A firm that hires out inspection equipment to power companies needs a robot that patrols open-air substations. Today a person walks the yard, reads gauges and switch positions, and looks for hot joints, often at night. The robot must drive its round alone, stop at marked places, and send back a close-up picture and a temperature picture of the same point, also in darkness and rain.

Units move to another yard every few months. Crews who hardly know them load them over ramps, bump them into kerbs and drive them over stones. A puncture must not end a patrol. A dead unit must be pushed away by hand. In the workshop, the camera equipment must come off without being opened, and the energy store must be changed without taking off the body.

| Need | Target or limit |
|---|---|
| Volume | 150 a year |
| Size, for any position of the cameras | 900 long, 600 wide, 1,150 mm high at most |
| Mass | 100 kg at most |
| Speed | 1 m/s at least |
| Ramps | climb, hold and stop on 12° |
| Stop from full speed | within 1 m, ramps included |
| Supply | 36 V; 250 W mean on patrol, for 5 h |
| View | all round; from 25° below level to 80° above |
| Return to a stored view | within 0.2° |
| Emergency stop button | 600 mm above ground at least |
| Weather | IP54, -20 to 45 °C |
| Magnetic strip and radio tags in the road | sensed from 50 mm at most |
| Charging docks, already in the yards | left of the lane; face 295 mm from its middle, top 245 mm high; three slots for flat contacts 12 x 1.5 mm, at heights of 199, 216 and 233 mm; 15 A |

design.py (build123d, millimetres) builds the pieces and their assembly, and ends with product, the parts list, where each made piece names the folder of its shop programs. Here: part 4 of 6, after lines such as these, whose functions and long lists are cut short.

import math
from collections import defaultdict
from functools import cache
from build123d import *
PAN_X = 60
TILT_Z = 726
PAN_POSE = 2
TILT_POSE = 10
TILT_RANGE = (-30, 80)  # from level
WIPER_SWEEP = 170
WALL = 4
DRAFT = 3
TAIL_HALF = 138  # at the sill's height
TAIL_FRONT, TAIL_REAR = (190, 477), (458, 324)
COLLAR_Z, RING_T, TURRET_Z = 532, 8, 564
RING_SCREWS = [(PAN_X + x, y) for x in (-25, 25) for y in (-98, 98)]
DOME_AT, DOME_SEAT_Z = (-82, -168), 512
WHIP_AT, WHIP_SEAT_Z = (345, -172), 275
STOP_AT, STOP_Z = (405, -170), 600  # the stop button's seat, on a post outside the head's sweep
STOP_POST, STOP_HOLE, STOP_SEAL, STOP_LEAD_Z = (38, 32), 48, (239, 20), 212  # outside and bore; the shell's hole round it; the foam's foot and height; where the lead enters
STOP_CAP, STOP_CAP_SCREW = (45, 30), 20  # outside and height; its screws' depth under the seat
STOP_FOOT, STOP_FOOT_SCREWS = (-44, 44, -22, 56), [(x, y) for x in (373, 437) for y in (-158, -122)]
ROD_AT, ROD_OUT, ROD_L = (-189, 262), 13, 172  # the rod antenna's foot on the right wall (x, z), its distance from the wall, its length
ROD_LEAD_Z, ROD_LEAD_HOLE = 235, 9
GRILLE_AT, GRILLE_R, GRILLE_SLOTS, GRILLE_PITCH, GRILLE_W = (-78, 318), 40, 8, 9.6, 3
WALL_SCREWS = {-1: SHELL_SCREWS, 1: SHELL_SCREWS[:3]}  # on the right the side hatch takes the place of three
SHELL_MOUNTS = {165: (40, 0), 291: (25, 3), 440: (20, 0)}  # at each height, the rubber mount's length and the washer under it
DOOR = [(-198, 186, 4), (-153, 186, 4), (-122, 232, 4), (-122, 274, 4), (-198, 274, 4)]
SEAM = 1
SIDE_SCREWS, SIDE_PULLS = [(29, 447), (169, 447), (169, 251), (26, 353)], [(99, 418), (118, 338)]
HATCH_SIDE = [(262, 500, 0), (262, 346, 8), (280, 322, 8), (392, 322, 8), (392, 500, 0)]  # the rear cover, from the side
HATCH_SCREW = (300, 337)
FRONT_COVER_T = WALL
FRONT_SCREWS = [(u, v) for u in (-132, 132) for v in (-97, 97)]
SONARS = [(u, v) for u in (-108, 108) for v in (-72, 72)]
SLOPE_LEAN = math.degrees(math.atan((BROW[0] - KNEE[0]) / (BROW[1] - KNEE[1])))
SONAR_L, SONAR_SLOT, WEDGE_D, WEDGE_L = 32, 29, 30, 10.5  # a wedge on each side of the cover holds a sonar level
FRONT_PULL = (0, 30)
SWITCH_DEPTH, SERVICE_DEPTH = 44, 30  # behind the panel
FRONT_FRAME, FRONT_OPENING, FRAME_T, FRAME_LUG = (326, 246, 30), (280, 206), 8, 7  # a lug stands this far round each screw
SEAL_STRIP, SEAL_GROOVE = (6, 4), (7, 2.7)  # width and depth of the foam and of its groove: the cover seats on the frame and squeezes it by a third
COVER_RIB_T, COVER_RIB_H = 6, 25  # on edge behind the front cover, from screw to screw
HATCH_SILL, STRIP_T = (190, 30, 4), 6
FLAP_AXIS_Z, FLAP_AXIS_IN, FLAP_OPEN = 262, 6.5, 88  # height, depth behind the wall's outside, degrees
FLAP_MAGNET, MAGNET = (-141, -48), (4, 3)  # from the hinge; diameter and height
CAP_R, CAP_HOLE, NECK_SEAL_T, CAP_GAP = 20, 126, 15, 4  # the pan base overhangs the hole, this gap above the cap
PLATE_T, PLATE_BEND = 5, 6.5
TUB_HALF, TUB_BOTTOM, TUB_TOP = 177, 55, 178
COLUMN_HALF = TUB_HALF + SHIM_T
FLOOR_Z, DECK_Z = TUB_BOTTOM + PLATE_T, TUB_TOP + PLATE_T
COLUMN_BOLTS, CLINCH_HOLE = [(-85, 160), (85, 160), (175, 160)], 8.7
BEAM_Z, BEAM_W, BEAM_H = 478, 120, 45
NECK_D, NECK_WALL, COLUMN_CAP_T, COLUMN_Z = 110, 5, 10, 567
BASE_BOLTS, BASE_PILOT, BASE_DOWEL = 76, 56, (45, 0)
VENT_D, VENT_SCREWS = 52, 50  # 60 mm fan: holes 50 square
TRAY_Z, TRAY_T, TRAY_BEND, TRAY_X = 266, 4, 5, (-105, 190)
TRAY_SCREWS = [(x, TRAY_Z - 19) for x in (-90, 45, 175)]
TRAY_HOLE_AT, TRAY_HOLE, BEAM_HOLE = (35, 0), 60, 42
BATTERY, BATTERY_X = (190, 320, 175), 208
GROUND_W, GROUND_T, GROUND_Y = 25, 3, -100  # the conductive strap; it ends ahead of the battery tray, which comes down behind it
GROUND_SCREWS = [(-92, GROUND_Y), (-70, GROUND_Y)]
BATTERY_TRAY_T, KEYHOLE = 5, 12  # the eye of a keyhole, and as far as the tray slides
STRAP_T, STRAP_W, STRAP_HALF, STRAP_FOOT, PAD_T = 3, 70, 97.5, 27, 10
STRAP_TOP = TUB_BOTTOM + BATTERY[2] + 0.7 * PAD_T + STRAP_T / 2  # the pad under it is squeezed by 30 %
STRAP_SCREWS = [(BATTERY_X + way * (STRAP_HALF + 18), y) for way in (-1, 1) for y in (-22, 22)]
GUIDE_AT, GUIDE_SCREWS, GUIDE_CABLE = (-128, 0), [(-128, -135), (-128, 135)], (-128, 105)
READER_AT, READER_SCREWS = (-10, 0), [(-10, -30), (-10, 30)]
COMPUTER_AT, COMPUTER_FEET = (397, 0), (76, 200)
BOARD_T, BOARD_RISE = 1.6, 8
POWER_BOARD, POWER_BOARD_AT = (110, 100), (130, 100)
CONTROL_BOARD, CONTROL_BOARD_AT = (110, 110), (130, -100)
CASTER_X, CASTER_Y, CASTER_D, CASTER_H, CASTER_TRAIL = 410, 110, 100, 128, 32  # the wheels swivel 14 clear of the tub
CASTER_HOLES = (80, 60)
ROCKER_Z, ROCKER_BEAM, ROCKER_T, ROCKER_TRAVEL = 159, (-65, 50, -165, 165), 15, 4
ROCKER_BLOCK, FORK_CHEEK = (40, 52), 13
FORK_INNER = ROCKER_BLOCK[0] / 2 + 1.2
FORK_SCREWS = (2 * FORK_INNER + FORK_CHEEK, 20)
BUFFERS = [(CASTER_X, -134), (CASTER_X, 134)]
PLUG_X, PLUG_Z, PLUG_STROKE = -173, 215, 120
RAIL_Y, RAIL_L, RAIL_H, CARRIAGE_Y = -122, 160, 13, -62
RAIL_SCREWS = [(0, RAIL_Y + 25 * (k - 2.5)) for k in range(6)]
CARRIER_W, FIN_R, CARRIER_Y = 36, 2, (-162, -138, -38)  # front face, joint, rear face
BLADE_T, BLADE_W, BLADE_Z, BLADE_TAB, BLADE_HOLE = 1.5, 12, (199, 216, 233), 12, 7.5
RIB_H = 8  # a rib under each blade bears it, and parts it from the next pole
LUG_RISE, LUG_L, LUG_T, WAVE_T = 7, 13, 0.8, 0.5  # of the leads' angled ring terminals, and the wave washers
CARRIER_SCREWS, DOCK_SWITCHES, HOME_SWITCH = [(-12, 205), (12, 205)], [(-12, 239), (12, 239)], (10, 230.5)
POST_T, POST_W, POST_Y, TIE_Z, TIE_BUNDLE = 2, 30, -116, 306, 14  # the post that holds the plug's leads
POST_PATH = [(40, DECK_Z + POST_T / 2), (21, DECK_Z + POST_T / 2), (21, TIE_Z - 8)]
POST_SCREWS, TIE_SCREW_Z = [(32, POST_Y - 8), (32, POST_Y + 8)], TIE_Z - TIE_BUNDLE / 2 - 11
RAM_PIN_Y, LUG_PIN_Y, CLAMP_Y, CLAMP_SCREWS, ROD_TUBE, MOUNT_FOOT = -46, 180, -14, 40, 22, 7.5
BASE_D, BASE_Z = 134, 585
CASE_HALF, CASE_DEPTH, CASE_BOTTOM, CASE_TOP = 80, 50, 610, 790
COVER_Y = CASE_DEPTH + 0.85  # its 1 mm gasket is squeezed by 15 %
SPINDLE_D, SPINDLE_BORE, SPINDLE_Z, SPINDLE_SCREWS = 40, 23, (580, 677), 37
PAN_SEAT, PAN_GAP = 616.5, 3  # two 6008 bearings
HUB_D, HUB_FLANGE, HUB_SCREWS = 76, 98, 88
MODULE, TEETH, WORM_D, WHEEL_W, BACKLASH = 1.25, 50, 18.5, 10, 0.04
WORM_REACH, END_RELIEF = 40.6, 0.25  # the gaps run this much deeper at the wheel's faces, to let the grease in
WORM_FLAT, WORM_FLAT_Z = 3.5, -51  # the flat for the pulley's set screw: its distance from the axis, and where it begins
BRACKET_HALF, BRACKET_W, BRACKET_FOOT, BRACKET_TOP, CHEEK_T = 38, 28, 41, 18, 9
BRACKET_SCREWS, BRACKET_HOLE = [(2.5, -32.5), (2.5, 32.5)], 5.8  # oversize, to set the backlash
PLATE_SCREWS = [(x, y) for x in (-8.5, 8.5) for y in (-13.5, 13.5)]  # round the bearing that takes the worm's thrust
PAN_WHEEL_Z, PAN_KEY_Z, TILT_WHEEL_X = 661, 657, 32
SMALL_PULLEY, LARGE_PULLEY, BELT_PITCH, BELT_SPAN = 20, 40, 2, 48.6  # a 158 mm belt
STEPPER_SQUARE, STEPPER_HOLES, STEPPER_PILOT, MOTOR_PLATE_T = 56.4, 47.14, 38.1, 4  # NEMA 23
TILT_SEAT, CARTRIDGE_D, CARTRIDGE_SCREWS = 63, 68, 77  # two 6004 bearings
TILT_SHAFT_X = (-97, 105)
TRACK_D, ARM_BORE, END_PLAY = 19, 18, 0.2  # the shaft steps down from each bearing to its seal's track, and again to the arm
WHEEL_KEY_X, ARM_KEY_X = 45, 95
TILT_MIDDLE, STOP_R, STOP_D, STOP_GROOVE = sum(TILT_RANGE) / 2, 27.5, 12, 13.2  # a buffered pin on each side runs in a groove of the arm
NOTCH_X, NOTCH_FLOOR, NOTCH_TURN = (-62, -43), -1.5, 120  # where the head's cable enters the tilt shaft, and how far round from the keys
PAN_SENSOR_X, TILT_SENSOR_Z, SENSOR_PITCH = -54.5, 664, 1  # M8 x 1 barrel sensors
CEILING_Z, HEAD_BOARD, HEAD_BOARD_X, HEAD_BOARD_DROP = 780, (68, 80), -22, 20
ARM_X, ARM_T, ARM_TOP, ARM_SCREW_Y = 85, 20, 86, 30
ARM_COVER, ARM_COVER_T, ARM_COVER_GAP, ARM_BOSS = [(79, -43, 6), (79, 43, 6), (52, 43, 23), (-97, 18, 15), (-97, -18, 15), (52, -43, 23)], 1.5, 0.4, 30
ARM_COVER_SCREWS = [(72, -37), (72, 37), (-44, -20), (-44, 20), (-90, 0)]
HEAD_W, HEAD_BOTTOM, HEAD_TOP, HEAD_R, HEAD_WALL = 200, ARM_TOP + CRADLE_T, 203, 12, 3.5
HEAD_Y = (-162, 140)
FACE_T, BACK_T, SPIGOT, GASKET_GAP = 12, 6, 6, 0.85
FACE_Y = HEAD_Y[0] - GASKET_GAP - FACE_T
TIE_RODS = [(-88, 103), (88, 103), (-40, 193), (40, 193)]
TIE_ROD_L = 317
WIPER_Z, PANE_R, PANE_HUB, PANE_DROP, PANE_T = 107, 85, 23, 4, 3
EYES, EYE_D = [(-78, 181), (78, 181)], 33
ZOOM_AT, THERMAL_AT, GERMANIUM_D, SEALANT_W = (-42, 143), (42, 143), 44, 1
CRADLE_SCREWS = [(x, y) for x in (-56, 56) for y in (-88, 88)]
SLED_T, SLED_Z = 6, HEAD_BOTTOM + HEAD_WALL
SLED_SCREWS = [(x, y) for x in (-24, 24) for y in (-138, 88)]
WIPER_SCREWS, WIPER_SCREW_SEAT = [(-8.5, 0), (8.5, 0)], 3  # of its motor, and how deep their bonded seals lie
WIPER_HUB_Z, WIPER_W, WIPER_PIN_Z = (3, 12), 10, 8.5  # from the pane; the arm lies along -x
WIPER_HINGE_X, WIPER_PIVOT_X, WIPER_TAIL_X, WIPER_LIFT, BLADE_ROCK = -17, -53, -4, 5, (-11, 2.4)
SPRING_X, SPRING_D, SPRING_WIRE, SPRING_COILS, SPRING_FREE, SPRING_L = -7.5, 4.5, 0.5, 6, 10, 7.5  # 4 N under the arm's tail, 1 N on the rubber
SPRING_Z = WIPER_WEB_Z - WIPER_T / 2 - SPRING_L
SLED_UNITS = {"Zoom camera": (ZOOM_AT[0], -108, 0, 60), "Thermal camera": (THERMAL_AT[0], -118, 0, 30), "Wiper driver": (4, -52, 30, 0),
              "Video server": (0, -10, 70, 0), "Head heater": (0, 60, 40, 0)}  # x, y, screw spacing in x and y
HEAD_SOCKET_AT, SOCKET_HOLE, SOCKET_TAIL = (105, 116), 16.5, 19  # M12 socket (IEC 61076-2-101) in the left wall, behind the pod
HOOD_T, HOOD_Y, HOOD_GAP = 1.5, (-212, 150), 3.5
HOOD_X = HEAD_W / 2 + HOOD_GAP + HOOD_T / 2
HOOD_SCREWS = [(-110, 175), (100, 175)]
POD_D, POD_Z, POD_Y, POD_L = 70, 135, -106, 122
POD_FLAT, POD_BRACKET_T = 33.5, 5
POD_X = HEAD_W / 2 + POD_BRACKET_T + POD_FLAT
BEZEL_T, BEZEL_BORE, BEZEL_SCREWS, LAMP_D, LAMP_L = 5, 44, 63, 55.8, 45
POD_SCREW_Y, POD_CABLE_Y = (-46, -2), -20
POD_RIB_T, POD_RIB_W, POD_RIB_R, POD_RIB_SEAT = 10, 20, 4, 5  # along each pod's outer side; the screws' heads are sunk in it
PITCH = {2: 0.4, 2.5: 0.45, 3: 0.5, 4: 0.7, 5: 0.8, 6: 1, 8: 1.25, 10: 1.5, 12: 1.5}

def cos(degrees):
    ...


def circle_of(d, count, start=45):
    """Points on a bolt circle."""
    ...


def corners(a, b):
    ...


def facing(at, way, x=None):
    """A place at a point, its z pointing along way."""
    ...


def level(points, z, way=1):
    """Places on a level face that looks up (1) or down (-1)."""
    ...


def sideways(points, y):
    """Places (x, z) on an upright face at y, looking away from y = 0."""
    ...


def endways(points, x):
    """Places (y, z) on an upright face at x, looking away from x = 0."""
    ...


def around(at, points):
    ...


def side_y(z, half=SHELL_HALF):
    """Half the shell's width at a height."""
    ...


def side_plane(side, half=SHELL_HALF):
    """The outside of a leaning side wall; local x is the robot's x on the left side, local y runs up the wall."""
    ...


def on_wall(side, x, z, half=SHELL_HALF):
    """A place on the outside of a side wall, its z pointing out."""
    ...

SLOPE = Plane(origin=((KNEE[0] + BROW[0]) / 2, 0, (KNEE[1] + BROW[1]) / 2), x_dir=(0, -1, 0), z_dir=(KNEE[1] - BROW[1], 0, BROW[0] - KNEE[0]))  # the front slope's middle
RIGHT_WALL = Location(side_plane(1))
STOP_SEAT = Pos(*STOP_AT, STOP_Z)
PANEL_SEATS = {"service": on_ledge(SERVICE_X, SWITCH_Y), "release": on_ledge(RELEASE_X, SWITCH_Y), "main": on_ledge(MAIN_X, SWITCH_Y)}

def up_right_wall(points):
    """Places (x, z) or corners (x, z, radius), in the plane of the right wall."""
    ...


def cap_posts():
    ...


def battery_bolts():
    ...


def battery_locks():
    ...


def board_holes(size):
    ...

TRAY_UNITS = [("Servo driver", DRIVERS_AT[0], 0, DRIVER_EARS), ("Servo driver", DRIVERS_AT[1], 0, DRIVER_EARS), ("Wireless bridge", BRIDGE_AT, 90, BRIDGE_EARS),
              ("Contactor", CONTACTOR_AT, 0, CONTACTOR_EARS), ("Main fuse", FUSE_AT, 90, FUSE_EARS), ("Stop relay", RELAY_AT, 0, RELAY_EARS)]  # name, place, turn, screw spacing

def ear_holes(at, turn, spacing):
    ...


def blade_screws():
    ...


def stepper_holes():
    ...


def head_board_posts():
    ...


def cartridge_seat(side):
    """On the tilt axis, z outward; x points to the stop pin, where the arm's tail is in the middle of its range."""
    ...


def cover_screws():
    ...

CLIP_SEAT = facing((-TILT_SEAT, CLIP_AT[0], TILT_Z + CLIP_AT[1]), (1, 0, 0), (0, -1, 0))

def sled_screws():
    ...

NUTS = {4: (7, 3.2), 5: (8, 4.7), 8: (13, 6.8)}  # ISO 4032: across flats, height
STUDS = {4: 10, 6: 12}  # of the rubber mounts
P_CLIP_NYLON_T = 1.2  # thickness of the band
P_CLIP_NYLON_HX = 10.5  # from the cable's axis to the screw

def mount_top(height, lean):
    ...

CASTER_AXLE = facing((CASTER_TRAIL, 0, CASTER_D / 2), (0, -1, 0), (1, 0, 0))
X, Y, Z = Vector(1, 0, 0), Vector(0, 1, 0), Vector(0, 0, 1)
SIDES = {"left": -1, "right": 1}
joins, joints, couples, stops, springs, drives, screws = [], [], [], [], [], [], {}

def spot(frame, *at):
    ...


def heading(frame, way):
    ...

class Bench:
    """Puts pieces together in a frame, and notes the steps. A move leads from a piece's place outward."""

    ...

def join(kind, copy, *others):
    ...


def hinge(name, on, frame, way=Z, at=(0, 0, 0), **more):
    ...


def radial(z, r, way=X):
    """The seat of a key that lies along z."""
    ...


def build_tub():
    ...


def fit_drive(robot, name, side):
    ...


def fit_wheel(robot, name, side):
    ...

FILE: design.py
def fit_casters(robot):
    frame, pivot = Pos(CASTER_X, 0), Pos(Z=ROCKER_Z)
    bench = Bench("rocker", frame, "rocker")
    beam, pivot_block = bench.put("Rocker beam", Pos(Z=CASTER_H)), bench.put("Rocker block", pivot, Z * 20)
    bench.screw("Cap screw", 8, 25, level([(0, -17), (0, 17)], CASTER_H, -1))
    for way in (-1, 1):
        join("press", pivot_block, *bench.along("Bush", endways([(0, ROCKER_Z)], way * ROCKER_BLOCK[0] / 2), 14))
    for name, side in SIDES.items():
        at, fork, wheel = Pos(0, side * CASTER_Y), f"{name} caster", f"{name} caster wheel"
        bench.unit([("Caster plate", at, None), ("Caster fork", at, fork), ("Caster axle", at * CASTER_AXLE, fork), ("Caster wheel", at * CASTER_AXLE, wheel)], -Z * 20)
        for way in (-1, 1):
            seats = level([(x * CASTER_HOLES[0] / 2, side * CASTER_Y + way * CASTER_HOLES[1] / 2) for x in (-1, 1)], CASTER_H - 3, -1)
            bench.screw("Button screw", 8, 12, seats, then=(Y * way * 15, -Z * 130))
        hinge(fork, "rocker", frame * at, at=(0, 0, 113), holds_by="load")
        hinge(wheel, fork, frame * at * CASTER_AXLE)
    bench.put("Rocker fork", pivot, Z * 45, body="chassis")
    bench.put("Rocker pin", pivot * facing((0, 0, 0), X), X * 80, body="chassis")
    bench.step([bench.place("E-clip", facing((way * (FORK_INNER + FORK_CHEEK + 0.2), 0, ROCKER_Z), X * way, -Z), "chassis") for way in (-1, 1)], Z * 20)
    buffers = robot.along("Rocker buffer", level(BUFFERS, TUB_TOP, -1), 15)
    robot.take(bench, -Z * 20, X * 200)
    robot.screw("Cap screw", 6, 16, level(around((CASTER_X, 0), corners(*FORK_SCREWS)), DECK_Z))
    joints.insert(0, {"name": "rocker", "type": "hinge", "on": "chassis", "moves": "rocker", "at": [CASTER_X, 0, ROCKER_Z], "axis": [1, 0, 0],
                      "range": [-ROCKER_TRAVEL, ROCKER_TRAVEL], "holds_by": "load"})
    stops.extend({"joint": "rocker", "at": way * ROCKER_TRAVEL, "between": [beam, buffer]} for way, buffer in zip((-1, 1), buffers))


def fit_plug(robot):
    frame, (front, _, rear) = Pos(PLUG_X, 0), CARRIER_Y
    deck = Bench("plug", frame)
    deck.put("Plug rail", Pos(Z=DECK_Z), Z * 15)
    deck.screw("Cap screw", 3, 8, level(RAIL_SCREWS, DECK_Z + 3.5))
    deck.put("Plug carriage", Pos(0, CARRIAGE_Y, DECK_Z), Y * 42, body="plug")

    carrier = Bench("plug carrier", frame, "plug")
    carrier.put("Carrier front")
    for k, (x, z) in enumerate(blade_screws()):  # blade and lead are each clamped metal to metal; the plastic carries only a wave washer's load
        pole, behind = Bench(f"pole {k + 1}", frame, "plug"), facing((x, CARRIER_Y[1], z), Y, X)
        pole.put("Blade", Pos(x, front, z - BLADE_HOLE))
        pole.along("Terminal bolt", sideways([(x, z)], front - BLADE_T), 38)
        pole.along("Terminal nut", [facing((x, front, z), Y, X)], 38)
        carrier.take(pole, -Y * 85)
        carrier.along("Wave washer", [behind], 12)
        carrier.along("Terminal nut", [behind * Pos(Z=WAVE_T)], 12)
        carrier.along("Ring terminal", [behind * Pos(Z=WAVE_T + NUTS[4][1]) * Rot(Z=-90)], 12)
        carrier.along("Terminal nut", [behind * Pos(Z=WAVE_T + NUTS[4][1] + LUG_T)], 15)
    carrier.along("Plunger switch", sideways(DOCK_SWITCHES, front - RIB_H), 32)
    rear_piece = carrier.put("Carrier rear", Location(), Y * 15)
    carrier.screw("Cap screw", 4, 35, sideways(CARRIER_SCREWS, front))
    deck.take(carrier, Z * 20)
    deck.screw("Cap screw", 3, 10, level(around((0, CARRIAGE_Y), corners(20, 15)), DECK_Z + RAIL_H + 7), "plug")

    clamp = [(way * CLAMP_SCREWS / 2, CLAMP_Y) for way in (-1, 1)]
    deck.along("Plug damper", level(clamp, DECK_Z), 12)
    deck.put("Lower mount", Pos(0, CLAMP_Y, PLUG_Z) * Rot(Y=180), Z * 15)
    mount = deck.put("Rear mount", Pos(0, LUG_PIN_Y, DECK_Z), Z * 15)
    deck.screw("Cap screw", 4, 12, level([(x, LUG_PIN_Y + 8) for x in (-18, 18)], DECK_Z + MOUNT_FOOT))
    lying = facing((0, 0, PLUG_Z), Y, X)
    rod = deck.unit([("Push rod", lying, None), ("Push rod ram", lying, "plug")], Z * 35)
    join("press", mount, deck.put("Pin 6x24", facing((-12, LUG_PIN_Y, PLUG_Z), X), X * 30))
    join("press", rear_piece, deck.put("Spring pin", facing((-12, RAM_PIN_Y, PLUG_Z), X), X * 40, body="plug"))
    deck.put("Upper mount", Pos(0, CLAMP_Y, PLUG_Z), Z * 20)
    deck.screw("Cap screw", 4, 45, level(clamp, PLUG_Z + 22))
    deck.along("Plunger switch", sideways([HOME_SWITCH], rear + 4), -36)
    deck.put("Lead post", Location(), Z * 10)
    deck.screw("Button screw", 4, 8, level(POST_SCREWS, DECK_Z + POST_T))
    eye = facing((POST_PATH[-1][0] - POST_T / 2, POST_Y, TIE_SCREW_Z), -X, Z)
    deck.along("Cable tie", [eye], 10)
    deck.screw("Button screw", 4, 8, [eye * Pos(Z=1.9)])
    deck.along("Nut M4", [eye * Pos(Z=-POST_T) * Rot(X=180)], 8)
    robot.steps += deck.steps
    joints.append({"name": "plug", "type": "slide", "on": "chassis", "moves": "plug", "at": [PLUG_X, CARRIAGE_Y, DECK_Z + RAIL_H], "axis": [0, -1, 0], "range": [0, PLUG_STROKE]})
    stops.extend({"joint": "plug", "at": at, "between": rod} for at in (0, PLUG_STROKE))
    drives.append({"joint": "plug", "by": rod, "rated": 200, "peak": 300, "speed": 15, "brake": True})  # no brake: its screw locks itself


def fit_lower_electrics(robot):
    for piece, at, seats in (("Guide sensor", GUIDE_AT, GUIDE_SCREWS), ("Tag reader", READER_AT, READER_SCREWS)):
        robot.put(piece, Pos(*at, TUB_BOTTOM), -Z * 10)
        robot.screw("Cap screw", 5, 12, level(seats, FLOOR_Z))
    robot.put("Ground strap", Location(), -Z * 10)
    seats = level(GROUND_SCREWS, TUB_BOTTOM - GROUND_T, -1)
    robot.along("Mount washer", seats, 5)
    robot.screw("Button screw", 6, 16, [at * Pos(Z=3) for at in seats])


def fit_stop_post(robot):
    bench = Bench("stop post", Pos(*STOP_AT, DECK_Z))
    join("weld", bench.put("Post foot"), bench.put("Stop post", Pos(Z=PLATE_T), Z * 20))
    robot.take(bench, Z * 20)
    robot.screw("Button screw", 6, 16, level(STOP_FOOT_SCREWS, DECK_Z + PLATE_T))


def fit_stop_button(robot):
    bench = Bench("stop button", STOP_SEAT)
    bench.put("Stop cap")
    bench.put("Panel seal", Location(), Z * 6)
    bench.unit([(part, Pos(Z=GASKET_GAP), None) for part in ("Stop button", "Stop button head")], Z * 48)
    bench.put("Panel nut", Pos(Z=-WALL) * Rot(X=180), -Z * SWITCH_DEPTH)
    robot.take(bench, Z * 50)
    for way in (-1, 1):
        robot.screw("Button screw", 4, 8, [STOP_SEAT * at for at in endways([(0, -STOP_CAP_SCREW)], way * (STOP_CAP[0] / 2 - 0.5))])


def fit_computer(robot):
    feet = around(COMPUTER_AT, corners(*COMPUTER_FEET))
    robot.along("Computer foot", level(feet, DECK_Z), 15)
    robot.put("Computer", Pos(*COMPUTER_AT, DECK_Z + 20), Z * 15)
    robot.screw("Button screw", 6, 10, level(feet, DECK_Z + 23))


def fit_battery(robot):
    pack, strap = Bench("battery pack"), Bench("strap")
    pack.put("Battery tray", Pos(Z=TUB_BOTTOM))
    pack.put("Battery", Pos(BATTERY_X, 0, TUB_BOTTOM), Z * 10)
    join("glue", strap.put("Battery strap"), strap.put("Battery pad", Pos(BATTERY_X, 0, STRAP_TOP - STRAP_T / 2 - PAD_T), -Z * 180))
    pack.take(strap, Z * 190)
    pack.screw("Button screw", 5, 10, level(STRAP_SCREWS, TUB_BOTTOM + STRAP_T))
    robot.screw("Button screw", 6, 20, level(battery_bolts(), TUB_BOTTOM - BATTERY_TRAY_T, -1))
    robot.take(pack, -X * KEYHOLE, -Z * 195)
    seats = level(battery_locks(), TUB_BOTTOM - BATTERY_TRAY_T, -1)
    robot.along("Mount washer", seats, 5)
    robot.screw("Button screw", 6, 20, [at * Pos(Z=3) for at in seats])


def build_tray():
    bench = Bench("tray")
    tray = bench.put("Tray")
    bench.put("Tray grommet", Pos(*TRAY_HOLE_AT, TRAY_Z), Z * 10)
    for piece, size, at in (("Power board", POWER_BOARD, POWER_BOARD_AT), ("Control board", CONTROL_BOARD, CONTROL_BOARD_AT)):
        holes = around(at, board_holes(size))
        join("press", tray, *bench.along("Standoff", level(holes, TRAY_Z - TRAY_T), -15))
        bench.put(piece, Pos(*at, TRAY_Z + BOARD_RISE), Z * 10)
        bench.screw("Button screw", 3, 6, level(holes, TRAY_Z + BOARD_RISE + BOARD_T))
    for piece, at, turn, spacing in TRAY_UNITS:
        bench.put(piece, Pos(*at, TRAY_Z) * Rot(Z=turn), Z * 10)
        bench.screw("Button screw", 4, 8, level(ear_holes(at, turn, spacing), TRAY_Z + 3))
    return bench


def fit_shims(bench, points, side):
    """Pushed up round the screws before these are tightened."""
    bench.step([bench.place("Shim", facing((x, side * TUB_HALF, z), Y * side, Z)) for x, z in points], -Z * 30)


def fit_column(robot):
    bench = Bench("column")
    beam = bench.put("Column beam")
    walls = {side: bench.put("Column side", facing((0, y, 0), -Y, X), Y * side * 15) for side, y in ((-1, -COLUMN_HALF), (1, COLUMN_HALF + PLATE_T))}
    join("weld", beam, *walls.values())
    neck, cap = bench.put("Column neck", Pos(PAN_X, 0, BEAM_Z), Z * 15), bench.put("Column cap", Pos(PAN_X, 0, COLUMN_Z), Z * 15)
    join("weld", neck, beam, cap)
    for side, wall in walls.items():
        join("press", wall, *bench.along("Clinch nut", [facing((x, side * COLUMN_HALF, z), Y * -side, X) for x, z in WALL_SCREWS[side][2:]], 10))
    join("press", cap, bench.put("Pin 5x16", Pos(PAN_X, 0) * Pos(*BASE_DOWEL, COLUMN_Z - COLUMN_CAP_T), Z * 20))
    join("glue", cap, bench.put("Neck seal", Pos(PAN_X, 0, COLUMN_Z - NECK_SEAL_T), Z * 25))
    bench.take(build_pan_tilt(), Z * 20)
    bench.screw("Cap screw", 8, 20, level(around((PAN_X, 0), circle_of(BASE_BOLTS, 4)), COLUMN_Z - COLUMN_CAP_T, -1), travel=150)
    bench.put("Beam grommet", Pos(PAN_X, 0, BEAM_Z), -Z * 10)
    bench.take(build_tray(), -Z * 200)
    vent = around(GRILLE_AT, corners(VENT_SCREWS, VENT_SCREWS))
    for side, piece, flange, length in ((-1, "Speaker", 3, 12), (1, "Fan", 25, 35)):
        outside = side * (COLUMN_HALF + PLATE_T)
        bench.screw("Button screw", 4, 12, sideways(TRAY_SCREWS, outside))
        fit_shims(bench, TRAY_SCREWS, side)
        bench.along(piece, [facing((GRILLE_AT[0], side * COLUMN_HALF, GRILLE_AT[1]), Y * -side, X)], 10)
        bench.screw("Button screw", 4, length, sideways(vent, outside))
        bench.along("Nut M4", [facing((x, side * (COLUMN_HALF - flange), z), Y * -side, X) for x, z in vent], 40)
    join("glue", walls[1], *bench.along("Fan duct", sideways([GRILLE_AT], COLUMN_HALF + PLATE_T), 10))
    robot.take(bench, Z * 130)
    for name, side in SIDES.items():
        robot.screw("Button screw", 6, 16, sideways(COLUMN_BOLTS, side * (COLUMN_HALF + PLATE_T)))
        fit_shims(robot, COLUMN_BOLTS, side)
        join("glue", robot.lay(f"{name.title()} bead", "poured"), walls[side], "Tub-1", f"{name.title()} apron-1")


def mount_foot(z):
    return (COLUMN_HALF + PLATE_T if z > TUB_TOP else TUB_HALF) + SHELL_MOUNTS[z][1]


def mount_height(z):
    return side_y(z) - WALL / cos(DRAFT) - mount_foot(z)


def shell_mounts(side):
    """Piece, place and level of each rubber mount between frame and shell."""
    return [(f"Shell mount {SHELL_MOUNTS[z][0]}", facing((x, side * mount_foot(z), z), Y * side, X * -side), z) for x, z in WALL_SCREWS[side]]


FLAP_FRAME = on_wall(-1, 0, FLAP_AXIS_Z)
TAIL_UP = Vector(TAIL_FRONT[1] - TAIL_REAR[1], 0, TAIL_REAR[0] - TAIL_FRONT[0]).normalized()


def fit_shell(robot):
    bench, slope = Bench("shell"), Location(SLOPE)
    shell = bench.put("Shell")
    frame = Bench("front frame", slope * Pos(Z=-WALL))
    front = frame.put("Front frame")
    join("press", front, *frame.along("Insert", level(FRONT_SCREWS, 0), 10))  # all inserts are knurled and melted in
    bench.take(frame, SLOPE.z_dir * -25)
    join("glue", shell, front)
    frame = Bench("side frame", RIGHT_WALL * Pos(Z=-WALL))
    side_frame = frame.put("Side frame")
    join("press", side_frame, *frame.along("Insert", level(up_right_wall(SIDE_SCREWS), 0), 10))
    bench.take(frame, -Y * 12)
    join("glue", shell, side_frame)
    for name, side in SIDES.items():
        strip = Bench(f"{name} hatch strip", on_wall(side, *HATCH_SCREW, TAIL_HALF) * Pos(Z=-WALL))
        backing = strip.put("Hatch strip", Pos(Z=-STRIP_T / 2) * Rot(Y=90 + 90 * side))
        join("press", backing, strip.put("Insert", Location(), Z * 10))
        bench.take(strip, Y * -side * 20)
        vent = on_wall(side, *GRILLE_AT) * Pos(Z=-WALL - 0.5)
        mesh, = bench.along("Grille mesh", [vent], -10)
        join("glue", shell, backing, mesh)
        join("glue", mesh, *bench.along("Filter mat", [vent], -10))
    sills = [facing(Vector(x, 0, TAIL_FRONT[1] - (x - TAIL_FRONT[0]) * TAIL_UP.X / TAIL_UP.Z) - TAIL_UP * WALL, TAIL_UP, Y) for x in (HATCH_SIDE[0][0], HATCH_SIDE[-1][0])]
    join("glue", shell, *bench.along("Hatch sill", sills, -8))

    door = Bench("plug door", FLAP_FRAME)
    door_frame = door.put("Flap frame")
    join("glue", door_frame, door.put("Magnet", Pos(*FLAP_MAGNET, -WALL - MAGNET[1]), Z * 8))
    leaf = Bench("flap", FLAP_FRAME, "flap")
    flap = leaf.put("Flap")
    join("glue", flap, leaf.put("Magnet", Pos(*FLAP_MAGNET, -WALL), -Z * 8))  # the two magnets keep the flap shut in a wind
    door.take(leaf, Z * 15)
    join("glue", door_frame, door.put("Flap pin", facing((DOOR[0][0] - 7, 0, -FLAP_AXIS_IN), X), X * 95))
    bench.take(door, Y * 25)
    join("glue", shell, door_frame, *bench.along("Flap hood", [FLAP_FRAME], 10))
    hinge("flap", "chassis", FLAP_FRAME, -X, (PLUG_X, 0, -FLAP_AXIS_IN), range=[0, FLAP_OPEN])
    stops.append({"joint": "flap", "at": 0, "between": [flap, door_frame]})

    turret = Bench("turret", Pos(PAN_X, 0, COLLAR_Z))
    trim = turret.put("Turret ring")
    for seats in (level(around((-PAN_X, 0), RING_SCREWS), 0, -1), level(cap_posts(), RING_T)):
        join("press", trim, *turret.along("Insert", seats, 10))
    turret.along("Cap post", level(cap_posts(), RING_T), 10)
    join("glue", trim, turret.lay("Ring tape", "wound"))
    bench.take(turret, Z * 15)
    join("glue", shell, trim)  # bonded to the collar all round, which seals the joint
    bench.screw("Button screw", 4, 10, level(RING_SCREWS, COLLAR_Z - WALL, -1))

    for seal, parts, at, z in (("Dome seal", ("Satellite antenna base", "Satellite antenna dome"), DOME_AT, DOME_SEAT_Z), ("Whip seal", ("Whip base", "Whip coil", "Whip"), WHIP_AT, WHIP_SEAT_Z)):
        bench.put(seal, Pos(*at, z), Z * 10)
        bench.unit([(part, Pos(*at, z + GASKET_GAP), None) for part in parts], Z * 20)
        bench.along("Nut M8", level([at], z - WALL, -1), 15)
    bracket = on_wall(1, *ROD_AT)
    join("press", shell, *bench.along("Lead grommet", [on_wall(1, ROD_AT[0], ROD_LEAD_Z)], 10))
    join("glue", shell, *bench.along("Antenna bracket", [bracket], 10))
    foot = bracket * facing((0, 0, ROD_OUT), Y, X)
    bench.along("Whip seal", [foot], 10)
    bench.along("Rod antenna", [foot * Pos(Z=GASKET_GAP)], 20)
    bench.along("Nut M8", [foot * Pos(Z=-WALL) * Rot(X=180)], 45)
    for name, parts in (("service", ("Service socket",)), ("release", ("Release switch", "Release switch knob")), ("main", ("Main switch", "Main switch knob"))):
        seat = PANEL_SEATS[name]
        bench.along("Panel seal", [seat], 6)
        bench.unit([(part, seat * Pos(Z=GASKET_GAP), None) for part in parts], Vector(heading(seat, Z * 48)))
        bench.along("Panel nut", [seat * Pos(Z=-WALL) * Rot(X=180)], SWITCH_DEPTH)
    join("glue", shell, bench.put("Post seal", Pos(*STOP_AT, STOP_SEAL[0]), Z * 22))

    for side in SIDES.values():
        for piece, at, z in shell_mounts(side):
            if washer := SHELL_MOUNTS[z][1]:
                robot.along("Mount washer", [at * Pos(Z=-washer)], 5)
            robot.along(piece, [at], 15)
    robot.take(bench, Z * 730)
    for side in SIDES.values():
        seats = [at * mount_top(mount_height(z), DRAFT) * Pos(Z=WALL) for _, at, z in shell_mounts(side)]
        robot.along("Rubber washer", seats, 6)
        robot.along("Shell screw", [at * Pos(Z=1) for at in seats], 15)


def fit_turret_cap(robot):
    for name, way in (("rear", 1), ("front", -1)):
        half = Bench(f"{name} turret cap", facing((PAN_X, 0, COLLAR_Z + RING_T), Z, X * way))
        join("glue", half.put("Turret cap"), half.lay("Cap tape", "wound"))
        robot.take(half, X * way * 170)
    seats = level(around((PAN_X, 0), cap_posts()), TURRET_Z)
    robot.along("Cover washer", seats, 6)
    robot.screw("Button screw", 4, 12, [at * Pos(Z=1) for at in seats])


def sonar_seats():
    """On the front slope; their z is level."""
    return [Pos(*at) * Rot(X=SLOPE_LEAN) * Pos(Z=WEDGE_L) for at in SONARS]


def fit_covers(robot):
    slope = Location(SLOPE)
    for name, wall in (("Front", slope), ("Side", RIGHT_WALL)):
        join("glue", f"{name} frame-1", *robot.along(f"{name} gasket", [wall * Pos(Z=-WALL - SEAL_GROOVE[1])], 12))
    front = Bench("front cover", slope)
    cover = front.put("Front cover")
    for piece, out, across in (("Long rib", Y, FRONT_OPENING[1]), ("Short rib", X, FRONT_OPENING[0])):
        for way in (out, -out):
            join("glue", cover, front.put(piece, facing(way * (across / 2 - SEAM) - Z * FRONT_COVER_T, -way, Z.cross(way)), -Z * 10))
    behind = [at * Pos(Z=-2 * WEDGE_L - FRONT_COVER_T / cos(SLOPE_LEAN)) * Rot(X=180) for at in sonar_seats()]
    for seats, way in ((sonar_seats(), Z), (behind, -Z)):
        join("glue", cover, *front.along("Sonar wedge", seats, 3, then=[way * COVER_RIB_H]))
    front.along("Sonar seal", sonar_seats(), 6)
    front.along("Sonar", [at * Pos(Z=GASKET_GAP) for at in sonar_seats()], SONAR_L + 4)
    front.along("Panel nut", behind, 6, then=[-Z * COVER_RIB_H])
    join("glue", front.put("Pull tape", Pos(*FRONT_PULL), Z * 10), cover, front.put("Flush pull", Pos(*FRONT_PULL, GASKET_GAP), Z * 15))
    robot.take(front, SLOPE.z_dir * 45)
    hatch = Bench("side hatch", RIGHT_WALL)
    cover = hatch.put("Side hatch")
    for at in up_right_wall(SIDE_PULLS):
        join("glue", hatch.put("Pull tape", Pos(*at), Z * 10), cover, hatch.put("Flush pull", Pos(*at, GASKET_GAP), Z * 15))
    robot.take(hatch, side_plane(1).z_dir * 15)
    for wall, points in ((slope, FRONT_SCREWS), (RIGHT_WALL, up_right_wall(SIDE_SCREWS))):
        robot.along("Cover washer", [wall * at for at in level(points, 0)], 6)
        robot.screw("Button screw", 4, 10, [wall * at for at in level(points, GASKET_GAP)])
    rear = Bench("rear cover")
    join("glue", rear.put("Rear cover"), rear.lay("Seam tape", "wound"))
    robot.take(rear, Z * 130)
    for side in SIDES.values():
        seat = on_wall(side, *HATCH_SCREW, TAIL_HALF)
        robot.along("Cover washer", [seat], 6)
        robot.screw("Button screw", 4, 10, [seat * Pos(Z=1)])


FOOT = Pos(PAN_X, 0)
CASE = FOOT * Rot(Z=PAN_POSE)
HEAD = CASE * Pos(Z=TILT_Z) * Rot(X=-TILT_POSE)
FACE = HEAD * facing((0, FACE_Y, 0), -Y, X)
PAN_DRIVE = CASE * facing((0, WORM_REACH, PAN_WHEEL_Z), X, Y)
TILT_DRIVE = CASE * facing((TILT_WHEEL_X, -WORM_REACH, TILT_Z), Z, Y)
SHAFT = HEAD * facing((0, 0, 0), X, Z)
PULLEY_Z, BELT_Z = -59, -47.5


def build_worm_drive(axis, frame, bracket_turn, phase):
    """Worm, bracket, belt and motor, as one unit."""
    bench, worm_body, motor_body = Bench(f"{axis} drive", frame, "pan"), f"{axis} worm", f"{axis} motor"
    bracket = bench.put("Worm bracket", Rot(Y=bracket_turn))
    worm = bench.put("Worm", Rot(Z=phase), -Z * 80, body=worm_body)
    for z, way in ((-BRACKET_HALF, -30), (BRACKET_HALF - 7, 12)):
        inner, outer = bench.bearing("608", Pos(Z=z), worm_body, "pan", Z * way)
        join("press", worm, inner)
        join("press", bracket, outer)
    bench.put("Thrust plate", Pos(Z=BRACKET_HALF), Z * 10)
    bench.screw("Countersunk screw", 3, 8, level(PLATE_SCREWS, BRACKET_HALF + MOTOR_PLATE_T))
    bench.put("Motor plate", Pos(Z=-BRACKET_HALF - MOTOR_PLATE_T), -Z * 25)
    bench.screw("Countersunk screw", 3, 8, level(PLATE_SCREWS, -BRACKET_HALF - MOTOR_PLATE_T, -1))
    seat = Pos(0, BELT_SPAN, -BRACKET_HALF) * Rot(X=180)
    motor = bench.unit([("Stepper motor", seat, None), ("Stepper shaft", seat, motor_body)], Z * 25)
    bench.screw("Cap screw", 4, 10, level(stepper_holes(), 5 - BRACKET_HALF))
    pulleys = []
    for piece, shaft, flat, body in (("Large pulley", Rot(Z=phase), WORM_FLAT, worm_body), ("Small pulley", Pos(Y=BELT_SPAN), 2.7, motor_body)):
        pulleys.append(bench.put(piece, shaft * Pos(Z=PULLEY_Z), -Z * 20, body=body))
        bench.screw("Set screw", 4, 4, [shaft * facing((flat + 4, 0, PULLEY_Z + 3.5), X)], body)
    belt = bench.lay("Belt", "wound", Pos(Z=BELT_Z))  # endless: it goes on with its pulleys, and the motor is drawn back to tighten it
    hinge(worm_body, "pan", frame)
    hinge(motor_body, "pan", frame, at=(0, BELT_SPAN, -BRACKET_HALF))
    couples.extend([{"follows": worm_body, "drive": axis, "ratio": WORM_RATIOS[axis], "between": [worm, f"{axis.title()} wheel-1"]},
                    {"follows": motor_body, "drive": worm_body, "between": pulleys[::-1], "belt": belt}])
    return bench, motor


WORM_RATIOS = {"pan": -TEETH, "tilt": -TEETH}


def build_pan_bearing():
    bench, fixed = Bench("pan bearing", CASE, "pan"), Rot(Z=-PAN_POSE)
    hub = bench.put("Pan hub")
    upper = bench.bearing("6008", Pos(Z=PAN_SEAT + 15 + PAN_GAP), "chassis", "pan", -Z * 48)
    bench.put("Pan spacer", Pos(Z=PAN_SEAT + 15), -Z * 32)
    bench.put("Spindle spacer", Pos(Z=PAN_SEAT + 15), -Z * 32, body="chassis")
    lower = bench.bearing("6008", Pos(Z=PAN_SEAT), "chassis", "pan", -Z * 30)
    bench.put("Circlip 68", Pos(Z=PAN_SEAT - 2.5), -Z * 14)
    join("press", hub, upper[1], lower[1], bench.put("Lip seal 50", Pos(Z=CASE_BOTTOM - 4), -Z * 12))
    join("press", bench.put("Spindle", fixed, -Z * 75, body="chassis"), upper[0], lower[0])
    bench.along("Key 6x14", [fixed * radial(PAN_KEY_Z, SPINDLE_D / 2 - 3.5, Y)], 8, "chassis")
    bench.put("Pan wheel", fixed * Pos(Z=PAN_WHEEL_Z) * Rot(Z=90), Z * 32, body="chassis")
    bench.put("Locknut", Pos(Z=PAN_WHEEL_Z + WHEEL_W / 2), Z * 14, body="chassis")
    top = fixed * Pos(Z=SPINDLE_Z[1])
    bench.unit([("Slip ring", top, "chassis"), ("Slip ring rotor", top, "pan")], Z * 34)
    bench.screw("Button screw", 3, 6, [top * at for at in level(circle_of(30.5, 2, 0), 2)], "chassis")
    return bench


def fit_arm(bench, side):
    seat = CASE.inverse() * HEAD * facing((side * ARM_X, 0, 0), X * side, Z)
    arm, = bench.along("Arm", [seat], 38, "tilt")
    bench.screw("Set screw", 6, 12, [seat * facing((0, ARM_BORE / 2 + 12, 7), Y)], "tilt")
    bench.along("Arm cover", [seat * Pos(Z=ARM_T - ARM_COVER_T)], 20, "tilt")
    bench.screw("Button screw", 3, 6, [seat * at for at in level(ARM_COVER_SCREWS, ARM_T)], "tilt")
    return arm

def build_pan_tilt():
    joints.append({"name": "pan", "type": "hinge", "on": "chassis", "moves": "pan", "at": [PAN_X, 0, PAN_SEAT], "axis": [0, 0, 1]})
    hinge("tilt", "pan", HEAD, -X, range=[angle - TILT_POSE for angle in TILT_RANGE])
    bench, tilted = Bench("pan-tilt unit", CASE, "pan"), CASE.inverse() * HEAD
    bench.put("Case")
    bench.along("Home switch", level([(PAN_SENSOR_X, 0)], CASE_BOTTOM - 4, -1), 30)
    bench.along("Home switch", endways([(0, TILT_SENSOR_Z)], -CASE_HALF - 3), 30)
    bench.take(build_pan_bearing(), -Z * 80)
    bench.screw("Cap screw", 4, 10, level(circle_of(HUB_SCREWS, 4), CASE_BOTTOM - 4, -1))

    shaft = Bench("tilt shaft", SHAFT, "tilt")
    tilt_shaft = shaft.put("Tilt shaft")
    join("press", tilt_shaft, shaft.put("Cable bush", Pos(Z=NOTCH_X[0] + 1), -Z * 40))
    shaft.put("Key 6x25", radial(WHEEL_KEY_X, 6.5), X * 10)
    shaft.put("Tilt wheel", Pos(Z=TILT_WHEEL_X) * Rot(X=180), Z * 84)  # a push fit on its key, between a shoulder and the bearing
    for z, way in ((-TILT_SEAT - 12, -40), (TILT_SEAT - END_PLAY, 46)):  # each is pressed home by a sleeve on its inner ring
        inner, _ = shaft.bearing("6004", Pos(Z=z), "tilt", "pan", Z * way)
        join("press", tilt_shaft, inner)
    bench.take(shaft, X * 185)
    for name, side in SIDES.items():
        end = cartridge_seat(side)
        cartridge = Bench(f"{name} cartridge", CASE * end, "pan")
        sleeve = cartridge.put("Cartridge")
        seal = cartridge.put(f"Lip seal {TRACK_D}", Pos(Z=TILT_SEAT + 19) * Rot(X=180), -Z * 22)
        pin = cartridge.put("Pin 6x24", Pos(STOP_R, 0, ARM_X - 13), Z * 15)
        buffer = cartridge.put("Stop buffer", Pos(STOP_R, 0, ARM_X + 1), Z * 15)
        join("press", sleeve, seal, pin)
        join("press", pin, buffer)
        bench.take(cartridge, X * side * 46)
        bench.screw("Countersunk screw", 3, 10, [end * at for at in level(circle_of(CARTRIDGE_SCREWS, 4), CASE_HALF + 4)])
    bench.along("Gland", [tilted * facing((TILT_SHAFT_X[0], 0, 0), -X)], 20, "tilt")
    fit_arm(bench, -1)
    bench.along("Cable clip", [CLIP_SEAT * Pos(P_CLIP_NYLON_HX, 0) * Rot(Z=180)], 10)  # the head cable's open end comes in through gland and bush; it is coiled, clipped, and given its board plug
    bench.screw("Button screw", 4, 10, [CLIP_SEAT * Pos(Z=2 * P_CLIP_NYLON_T + 0.2)])

    drive, motor = build_worm_drive("pan", PAN_DRIVE, 0, WORM_RATIOS["pan"] * PAN_POSE)
    bench.take(drive, Y * 50)
    bench.sealed("Cap screw", 5, 20, level([(z, WORM_REACH + x) for x, z in BRACKET_SCREWS], CASE_BOTTOM, -1))
    drives.append({"joint": "pan", "by": motor, "rated": 10, "peak": 18, "speed": 60, "brake": True})  # no brake: the worm locks itself
    drive, motor = build_worm_drive("tilt", TILT_DRIVE, 180, WORM_RATIOS["tilt"] * TILT_POSE)
    bench.take(drive, -Y * 50)
    bench.sealed("Button screw", 5, 16, endways([(-WORM_REACH - x, TILT_Z + z) for x, z in BRACKET_SCREWS], CASE_HALF))
    drives.append({"joint": "tilt", "by": motor, "rated": 15, "peak": 18, "speed": 30, "brake": True})  # no brake: the worm locks itself

    board, posts = Bench("pan-tilt board", CASE, "pan"), CEILING_Z - HEAD_BOARD_DROP
    board.put("Pan-tilt board", Pos(HEAD_BOARD_X, 0, posts - BOARD_T))
    board.along("Board post", level(head_board_posts(), posts), 10)
    board.screw("Button screw", 3, 6, level(head_board_posts(), posts - BOARD_T, -1))
    bench.take(board, -Z * 4, Y * 100)
    bench.sealed("Button screw", 3, 20, level(head_board_posts(), CASE_TOP - 3))
    base = Bench("pan base", FOOT)
    join("glue", base.put("Pan base"), base.put("Home mark", Pos(PAN_SENSOR_X, 0, BASE_Z), Z * 5))
    bench.take(base, -Z * 12)
    bench.screw("Cap screw", 5, 16, level(circle_of(SPINDLE_SCREWS, 4, -PAN_POSE), COLUMN_Z + 6, -1), "chassis")
    for side in SIDES.values():
        cover = facing((0, side * COVER_Y, TILT_Z), Y * side, X * -side)
        bench.along("Case gasket", [cover * Pos(Z=CASE_DEPTH - COVER_Y)], 30)
        bench.along("Case cover", [cover], 30)
        bench.screw("Button screw", 4, 12, [cover * at for at in level(cover_screws(), 5)])

    bench.along("Key 6x18", [tilted * facing((ARM_KEY_X, 0, ARM_BORE / 2 - 3.5), Z, X)], 10, "tilt")
    arm = fit_arm(bench, 1)
    stops.extend({"joint": "tilt", "at": angle - TILT_POSE, "between": [arm, buffer]} for angle in TILT_RANGE)
    return bench


def fit_head(robot):
    robot.along("Cradle", [HEAD * Pos(Z=ARM_TOP)], 10, "tilt")
    robot.screw("Countersunk screw", 6, 16, [HEAD * at for at in level(corners(2 * ARM_X + ARM_T, 2 * ARM_SCREW_Y), HEAD_BOTTOM)], "tilt")
    robot.take(build_head(), Vector(heading(HEAD, Z * 30)))
    robot.screw("Button screw", 6, 16, [HEAD * at for at in level(CRADLE_SCREWS, ARM_TOP, -1)], "tilt")
    robot.along("Head plug", [HEAD * at for at in endways([HEAD_SOCKET_AT], -HEAD_W / 2 - GASKET_GAP)], 15, "tilt")


def build_wiper(frame, pane):
    bench, blade = Bench("wiper", frame, "wiper"), Bench("wiper blade", frame, "wiper blade")
    hub, spring = bench.put("Wiper hub"), bench.put("Wiper spring", Pos(SPRING_X, 0, SPRING_Z), Z * 10)
    arm = bench.put("Wiper arm", Location(), Z * 12, body="wiper arm")
    holder, rubber = blade.put("Blade holder"), blade.put("Wiper blade", Location(), -Z * 8)
    join("glue", holder, rubber)
    bench.take(blade, -Z * 12)
    for eye, x, body in ((hub, WIPER_HINGE_X, "wiper"), (holder, WIPER_PIVOT_X, "wiper blade")):
        join("press", eye, bench.put("Pin 2x14", facing((x, -7, WIPER_PIN_Z), Y), Y * 16, body=body))
    hinge("wiper", "tilt", frame, -Z, range=[0, WIPER_SWEEP])
    hinge("wiper arm", "wiper", frame, Y, (WIPER_HINGE_X, 0, WIPER_PIN_Z), range=[0, WIPER_LIFT])
    hinge("wiper blade", "wiper arm", frame, Y, (WIPER_PIVOT_X, 0, WIPER_PIN_Z), range=list(BLADE_ROCK), after={"wiper arm": WIPER_LIFT}, holds_by="load")
    stops.extend([{"joint": "wiper arm", "at": 0, "between": [rubber, pane]}, {"joint": "wiper arm", "at": WIPER_LIFT, "between": [arm, hub]}])
    springs.append({"copy": spring, "from": ["wiper", spot(frame, SPRING_X, 0, SPRING_Z)], "to": ["wiper arm", spot(frame, SPRING_X, 0, SPRING_Z + SPRING_L)]})
    return bench


def build_face():
    bench, back = Bench("face", FACE, "tilt"), -FACE_T - SPIGOT
    face, axis = bench.put("Face plate"), Pos(0, WIPER_Z)
    tape, pane = bench.put("Pane tape", axis * Pos(Z=-PANE_T - 1), Z * 10), bench.put("Pane", axis, Z * 10)
    germanium = bench.put("Germanium window", Pos(*THERMAL_AT), Z * 10)
    join("glue", tape, face, pane, germanium)
    join("glue", bench.lay("Window sealant", "poured", Pos(*THERMAL_AT)), pane, germanium)
    for eye in EYES:
        join("glue", bench.put("Eye tape", Pos(*eye, -PANE_T - 1), Z * 10), face, bench.put("Eye pane", Pos(*eye), Z * 10))
        join("glue", face, bench.put("Infrared spot", Pos(*eye, -PANE_T - 1), -Z * 18))
    bench.put("O-ring 6x1.5", axis * Pos(Z=back + 1), -Z * 8)
    motor = bench.unit([("Wiper motor", axis * Pos(Z=back), None), ("Wiper shaft", axis * Pos(Z=back), "wiper")], -Z * 34)
    bench.sealed("Button screw", 3, 20, level(around((0, WIPER_Z), WIPER_SCREWS), -WIPER_SCREW_SEAT))
    bench.take(build_wiper(FACE * axis, pane), Z * 15)
    bench.screw("Set screw", 3, 6, [facing((8.5, WIPER_Z, sum(WIPER_HUB_Z) / 2), X)], "wiper")
    bench.along("Tie rod", level(TIE_RODS, back + 8 - TIE_ROD_L, -1), 12)
    drives.append({"joint": "wiper", "by": motor, "rated": 0.25, "peak": 0.5, "speed": 170})
    return bench


def build_head():
    bench = Bench("head", HEAD, "tilt")
    bench.put("Housing")
    wall, = endways([HEAD_SOCKET_AT], -HEAD_W / 2)
    bench.along("Socket seal", [wall], 6)
    bench.along("Head socket", [wall * Pos(Z=GASKET_GAP)], 22)
    bench.along("Socket nut", [wall * Pos(Z=-HEAD_WALL) * Rot(X=180)], 20, then=[Y * 50])
    sled = Bench("sled", HEAD * Pos(Z=SLED_Z), "tilt")
    sled.put("Sled")
    for piece, (x, y, _, _) in SLED_UNITS.items():
        sled.put(piece, Pos(x, y, SLED_T), Z * 10)
    sled.screw("Countersunk screw", 4, 12, level(sled_screws(), 0, -1))
    bench.take(sled, Y * 300)
    bench.screw("Countersunk screw", 4, 10, level(SLED_SCREWS, HEAD_BOTTOM, -1))
    bench.put("Head gasket", facing((0, HEAD_Y[0], 0), -Y, X), -Y * 10)
    bench.take(build_face(), -Y * 320)
    for side in SIDES.values():
        bench.along("Hood spacer", endways(HOOD_SCREWS, side * HEAD_W / 2), 8)
    bench.put("Hood", Location(), Z * 130)
    for side in SIDES.values():
        bench.screw("Button screw", 4, 12, endways(HOOD_SCREWS, side * (HOOD_X + HOOD_T / 2)))
    for name, side in SIDES.items():
        pod = Bench(f"{name} pod", HEAD * facing((side * POD_X, POD_Y, POD_Z), -Y, X * -side), "tilt")
        pod.put("Pod")
        pod.put("White lamp" if side < 0 else "Infrared lamp", Location(), Z * 50)
        pod.put("Bezel gasket", Location(), Z * 8)
        pod.put("Bezel", Pos(Z=GASKET_GAP), Z * 8)
        pod.screw("Button screw", 3, 12, level(circle_of(BEZEL_SCREWS, 4), GASKET_GAP + BEZEL_T))
        bench.along("Pod bracket", endways([(0, POD_Z)], side * HEAD_W / 2), 15)
        bench.along("Cable sleeve", endways([(POD_CABLE_Y, POD_Z)], side * (HEAD_W / 2 - 7)), 25)
        bench.take(pod, X * side * 25)
        bench.along("Pod rib", endways([(0, POD_Z)], side * (POD_X + POD_FLAT)), 15)
        bench.sealed("Cap screw", 5, 85, endways([(y, POD_Z) for y in POD_SCREW_Y], side * (POD_X + POD_FLAT + POD_RIB_SEAT)))
    bench.put("Head gasket", facing((0, HEAD_Y[1], 0), Y, -X), Y * 18)  # the back stays open until the socket's and the pods' leads are on the video server
    back = facing((0, HEAD_Y[1] + GASKET_GAP + BACK_T, 0), Y, -X)
    bench.put("Back plate", back, Y * 22)
    bench.along("Bonded seal M4", [back * at for at in level(TIE_RODS, 0)], 8)
    bench.along("Dome nut", [back * at for at in level(TIE_RODS, 1)], 8)
    return bench


def build_robot():
    robot = Bench("robot")
    robot.steps += build_tub().steps
    fit_lower_electrics(robot)
    for name, side in SIDES.items():
        fit_drive(robot, name, side)
    fit_casters(robot)
    fit_plug(robot)
    fit_computer(robot)
    fit_stop_post(robot)
    fit_column(robot)
    for name, side in SIDES.items():
        fit_wheel(robot, name, side)
    fit_shell(robot)
    fit_stop_button(robot)
    fit_turret_cap(robot)
    fit_head(robot)
    fit_covers(robot)
    fit_battery(robot)
    return robot.steps


# ---------------------------------------------------------------- pieces list
WHITE, GREY, SILVER = "white paint", "grey paint", "aluminium"
SHEET, PLATE = "aluminium 5052-H32", "aluminium 6061-T6"
MADE = [("ASA", WHITE, "Shell, Front cover, Rear cover, Side hatch, Turret cap, Flap, Sonar wedge, Antenna bracket"),
        ("ASA", "white plastic", "Front frame, Long rib, Short rib, Side frame, Hatch strip, Hatch sill, Flap frame"),
        ("ASA", "#c0181e plastic", "Turret ring"), ("foam", "black rubber", "Front gasket, Side gasket, Neck seal, Post seal, Fan duct, Battery pad, Pane tape, Eye tape, Pull tape"),
        ("rubber EPDM", "black rubber", "Case gasket, Head gasket, Bezel gasket"), ("rubber EPDM", "white rubber", "Flap hood"),
        (SHEET, GREY, "Tub, Bulkhead, Rear bulkhead, Left apron, Right apron, Rear deck, Plug deck, Column side, Column beam, Column cap, Post foot"), ("aluminium 6063-T6", GREY, "Column neck, Tray bar, Stop post"),
        (PLATE, "#f2c200 paint", "Stop cap"),
        (SHEET, SILVER, "Tray, Battery strap, Lead post, Thrust plate"), ("mild steel S235", "zinc steel", "Motor plate"), ("mild steel S235", GREY, "Battery tray, Rocker beam"),
        (SHEET, WHITE, "Hood, Arm cover"), ("aluminium 6063-T6", WHITE, "Housing"),
        (PLATE, SILVER, "Axle housing, Rocker block, Rocker fork, Lower mount, Upper mount, Rear mount, Pan hub, Worm bracket, Cartridge, Sled, Wiper hub, Blade holder"),
        (PLATE, WHITE, "Rim, Rim flange, Pan base, Arm, Cradle, Face plate, Back plate, Pod, Pod bracket, Pod rib, Bezel"), ("aluminium A356", WHITE, "Case, Case cover"),
        ("steel C45", "steel", "Axle, Inner spacer, Outer spacer, Pan spacer, Spindle spacer, Worm"), ("steel C45", "zinc steel", "Hub"),
        ("stainless steel 303", "stainless steel", "Rocker pin, Spindle, Tilt shaft"), ("stainless steel 304", "stainless steel", "Wiper arm, Wiper spring"),
        ("phosphor bronze", "bronze", "Pan wheel, Tilt wheel"),
        ("acetal (POM)", "black plastic", "Carrier front, Carrier rear, Nose skid"), ("copper", "silver", "Blade"), ("FR4", "green", "Power board, Control board, Pan-tilt board")]
STANDARD = {"Nut M4": "ISO4032 M4", "Nut M5": "ISO4032 M5", "Clinch nut": "CLINCH M6", "Nut M8": "ISO4032 M8", "Dome nut": "DIN1587 M4", "Tie rod": f"ROD M4x{TIE_ROD_L}",
            "Insert": "INSERT M4x6", "Standoff": "STANDOFF M3x12", "Bonding stud": "STUD M5x16", "E-clip": "DIN6799 9", "Magnet": "MAGNET 4x3", "Wave washer": "DIN137 M4",
            "O-ring 6x1.5": "ORING 6x1.5"}


def thread(d, start, depth, way=-Z, pitch=None, male=False):
    end = Vector(start) + way * depth
    return {"male": male, "d": d, "pitch": pitch or PITCH[d], "from": [round(v, 3) for v in start], "to": [round(v, 3) for v in end]}


def holes(d, points, z, depth, way=-Z):
    return [thread(d, (x, y, z), depth, way) for x, y in points]


def bought(name, *parts):
    """The pieces of a bought unit: each is (piece, material, finish, grams, threads ...)."""
    return {piece: {"bought": name, "material": material, "finish": finish, "grams": grams, **({"threads": threads} if threads else {})} for piece, material, finish, grams, *threads in parts}


def rubber_mount(piece, d, size, length, fitted=None, lean=0):
    height = fitted or length
    return bought(f"rubber buffer mount {d} x {length} M{size}, stud {STUDS[size]} mm and tapped hole 8 deep",
                  (piece, "zinc steel", "black rubber", round(d * length / 20), thread(size, (0, 0, 0), STUDS[size], male=True), thread(size, (0, 0, height), 8, Vector(heading(mount_top(height, lean), -Z)))))
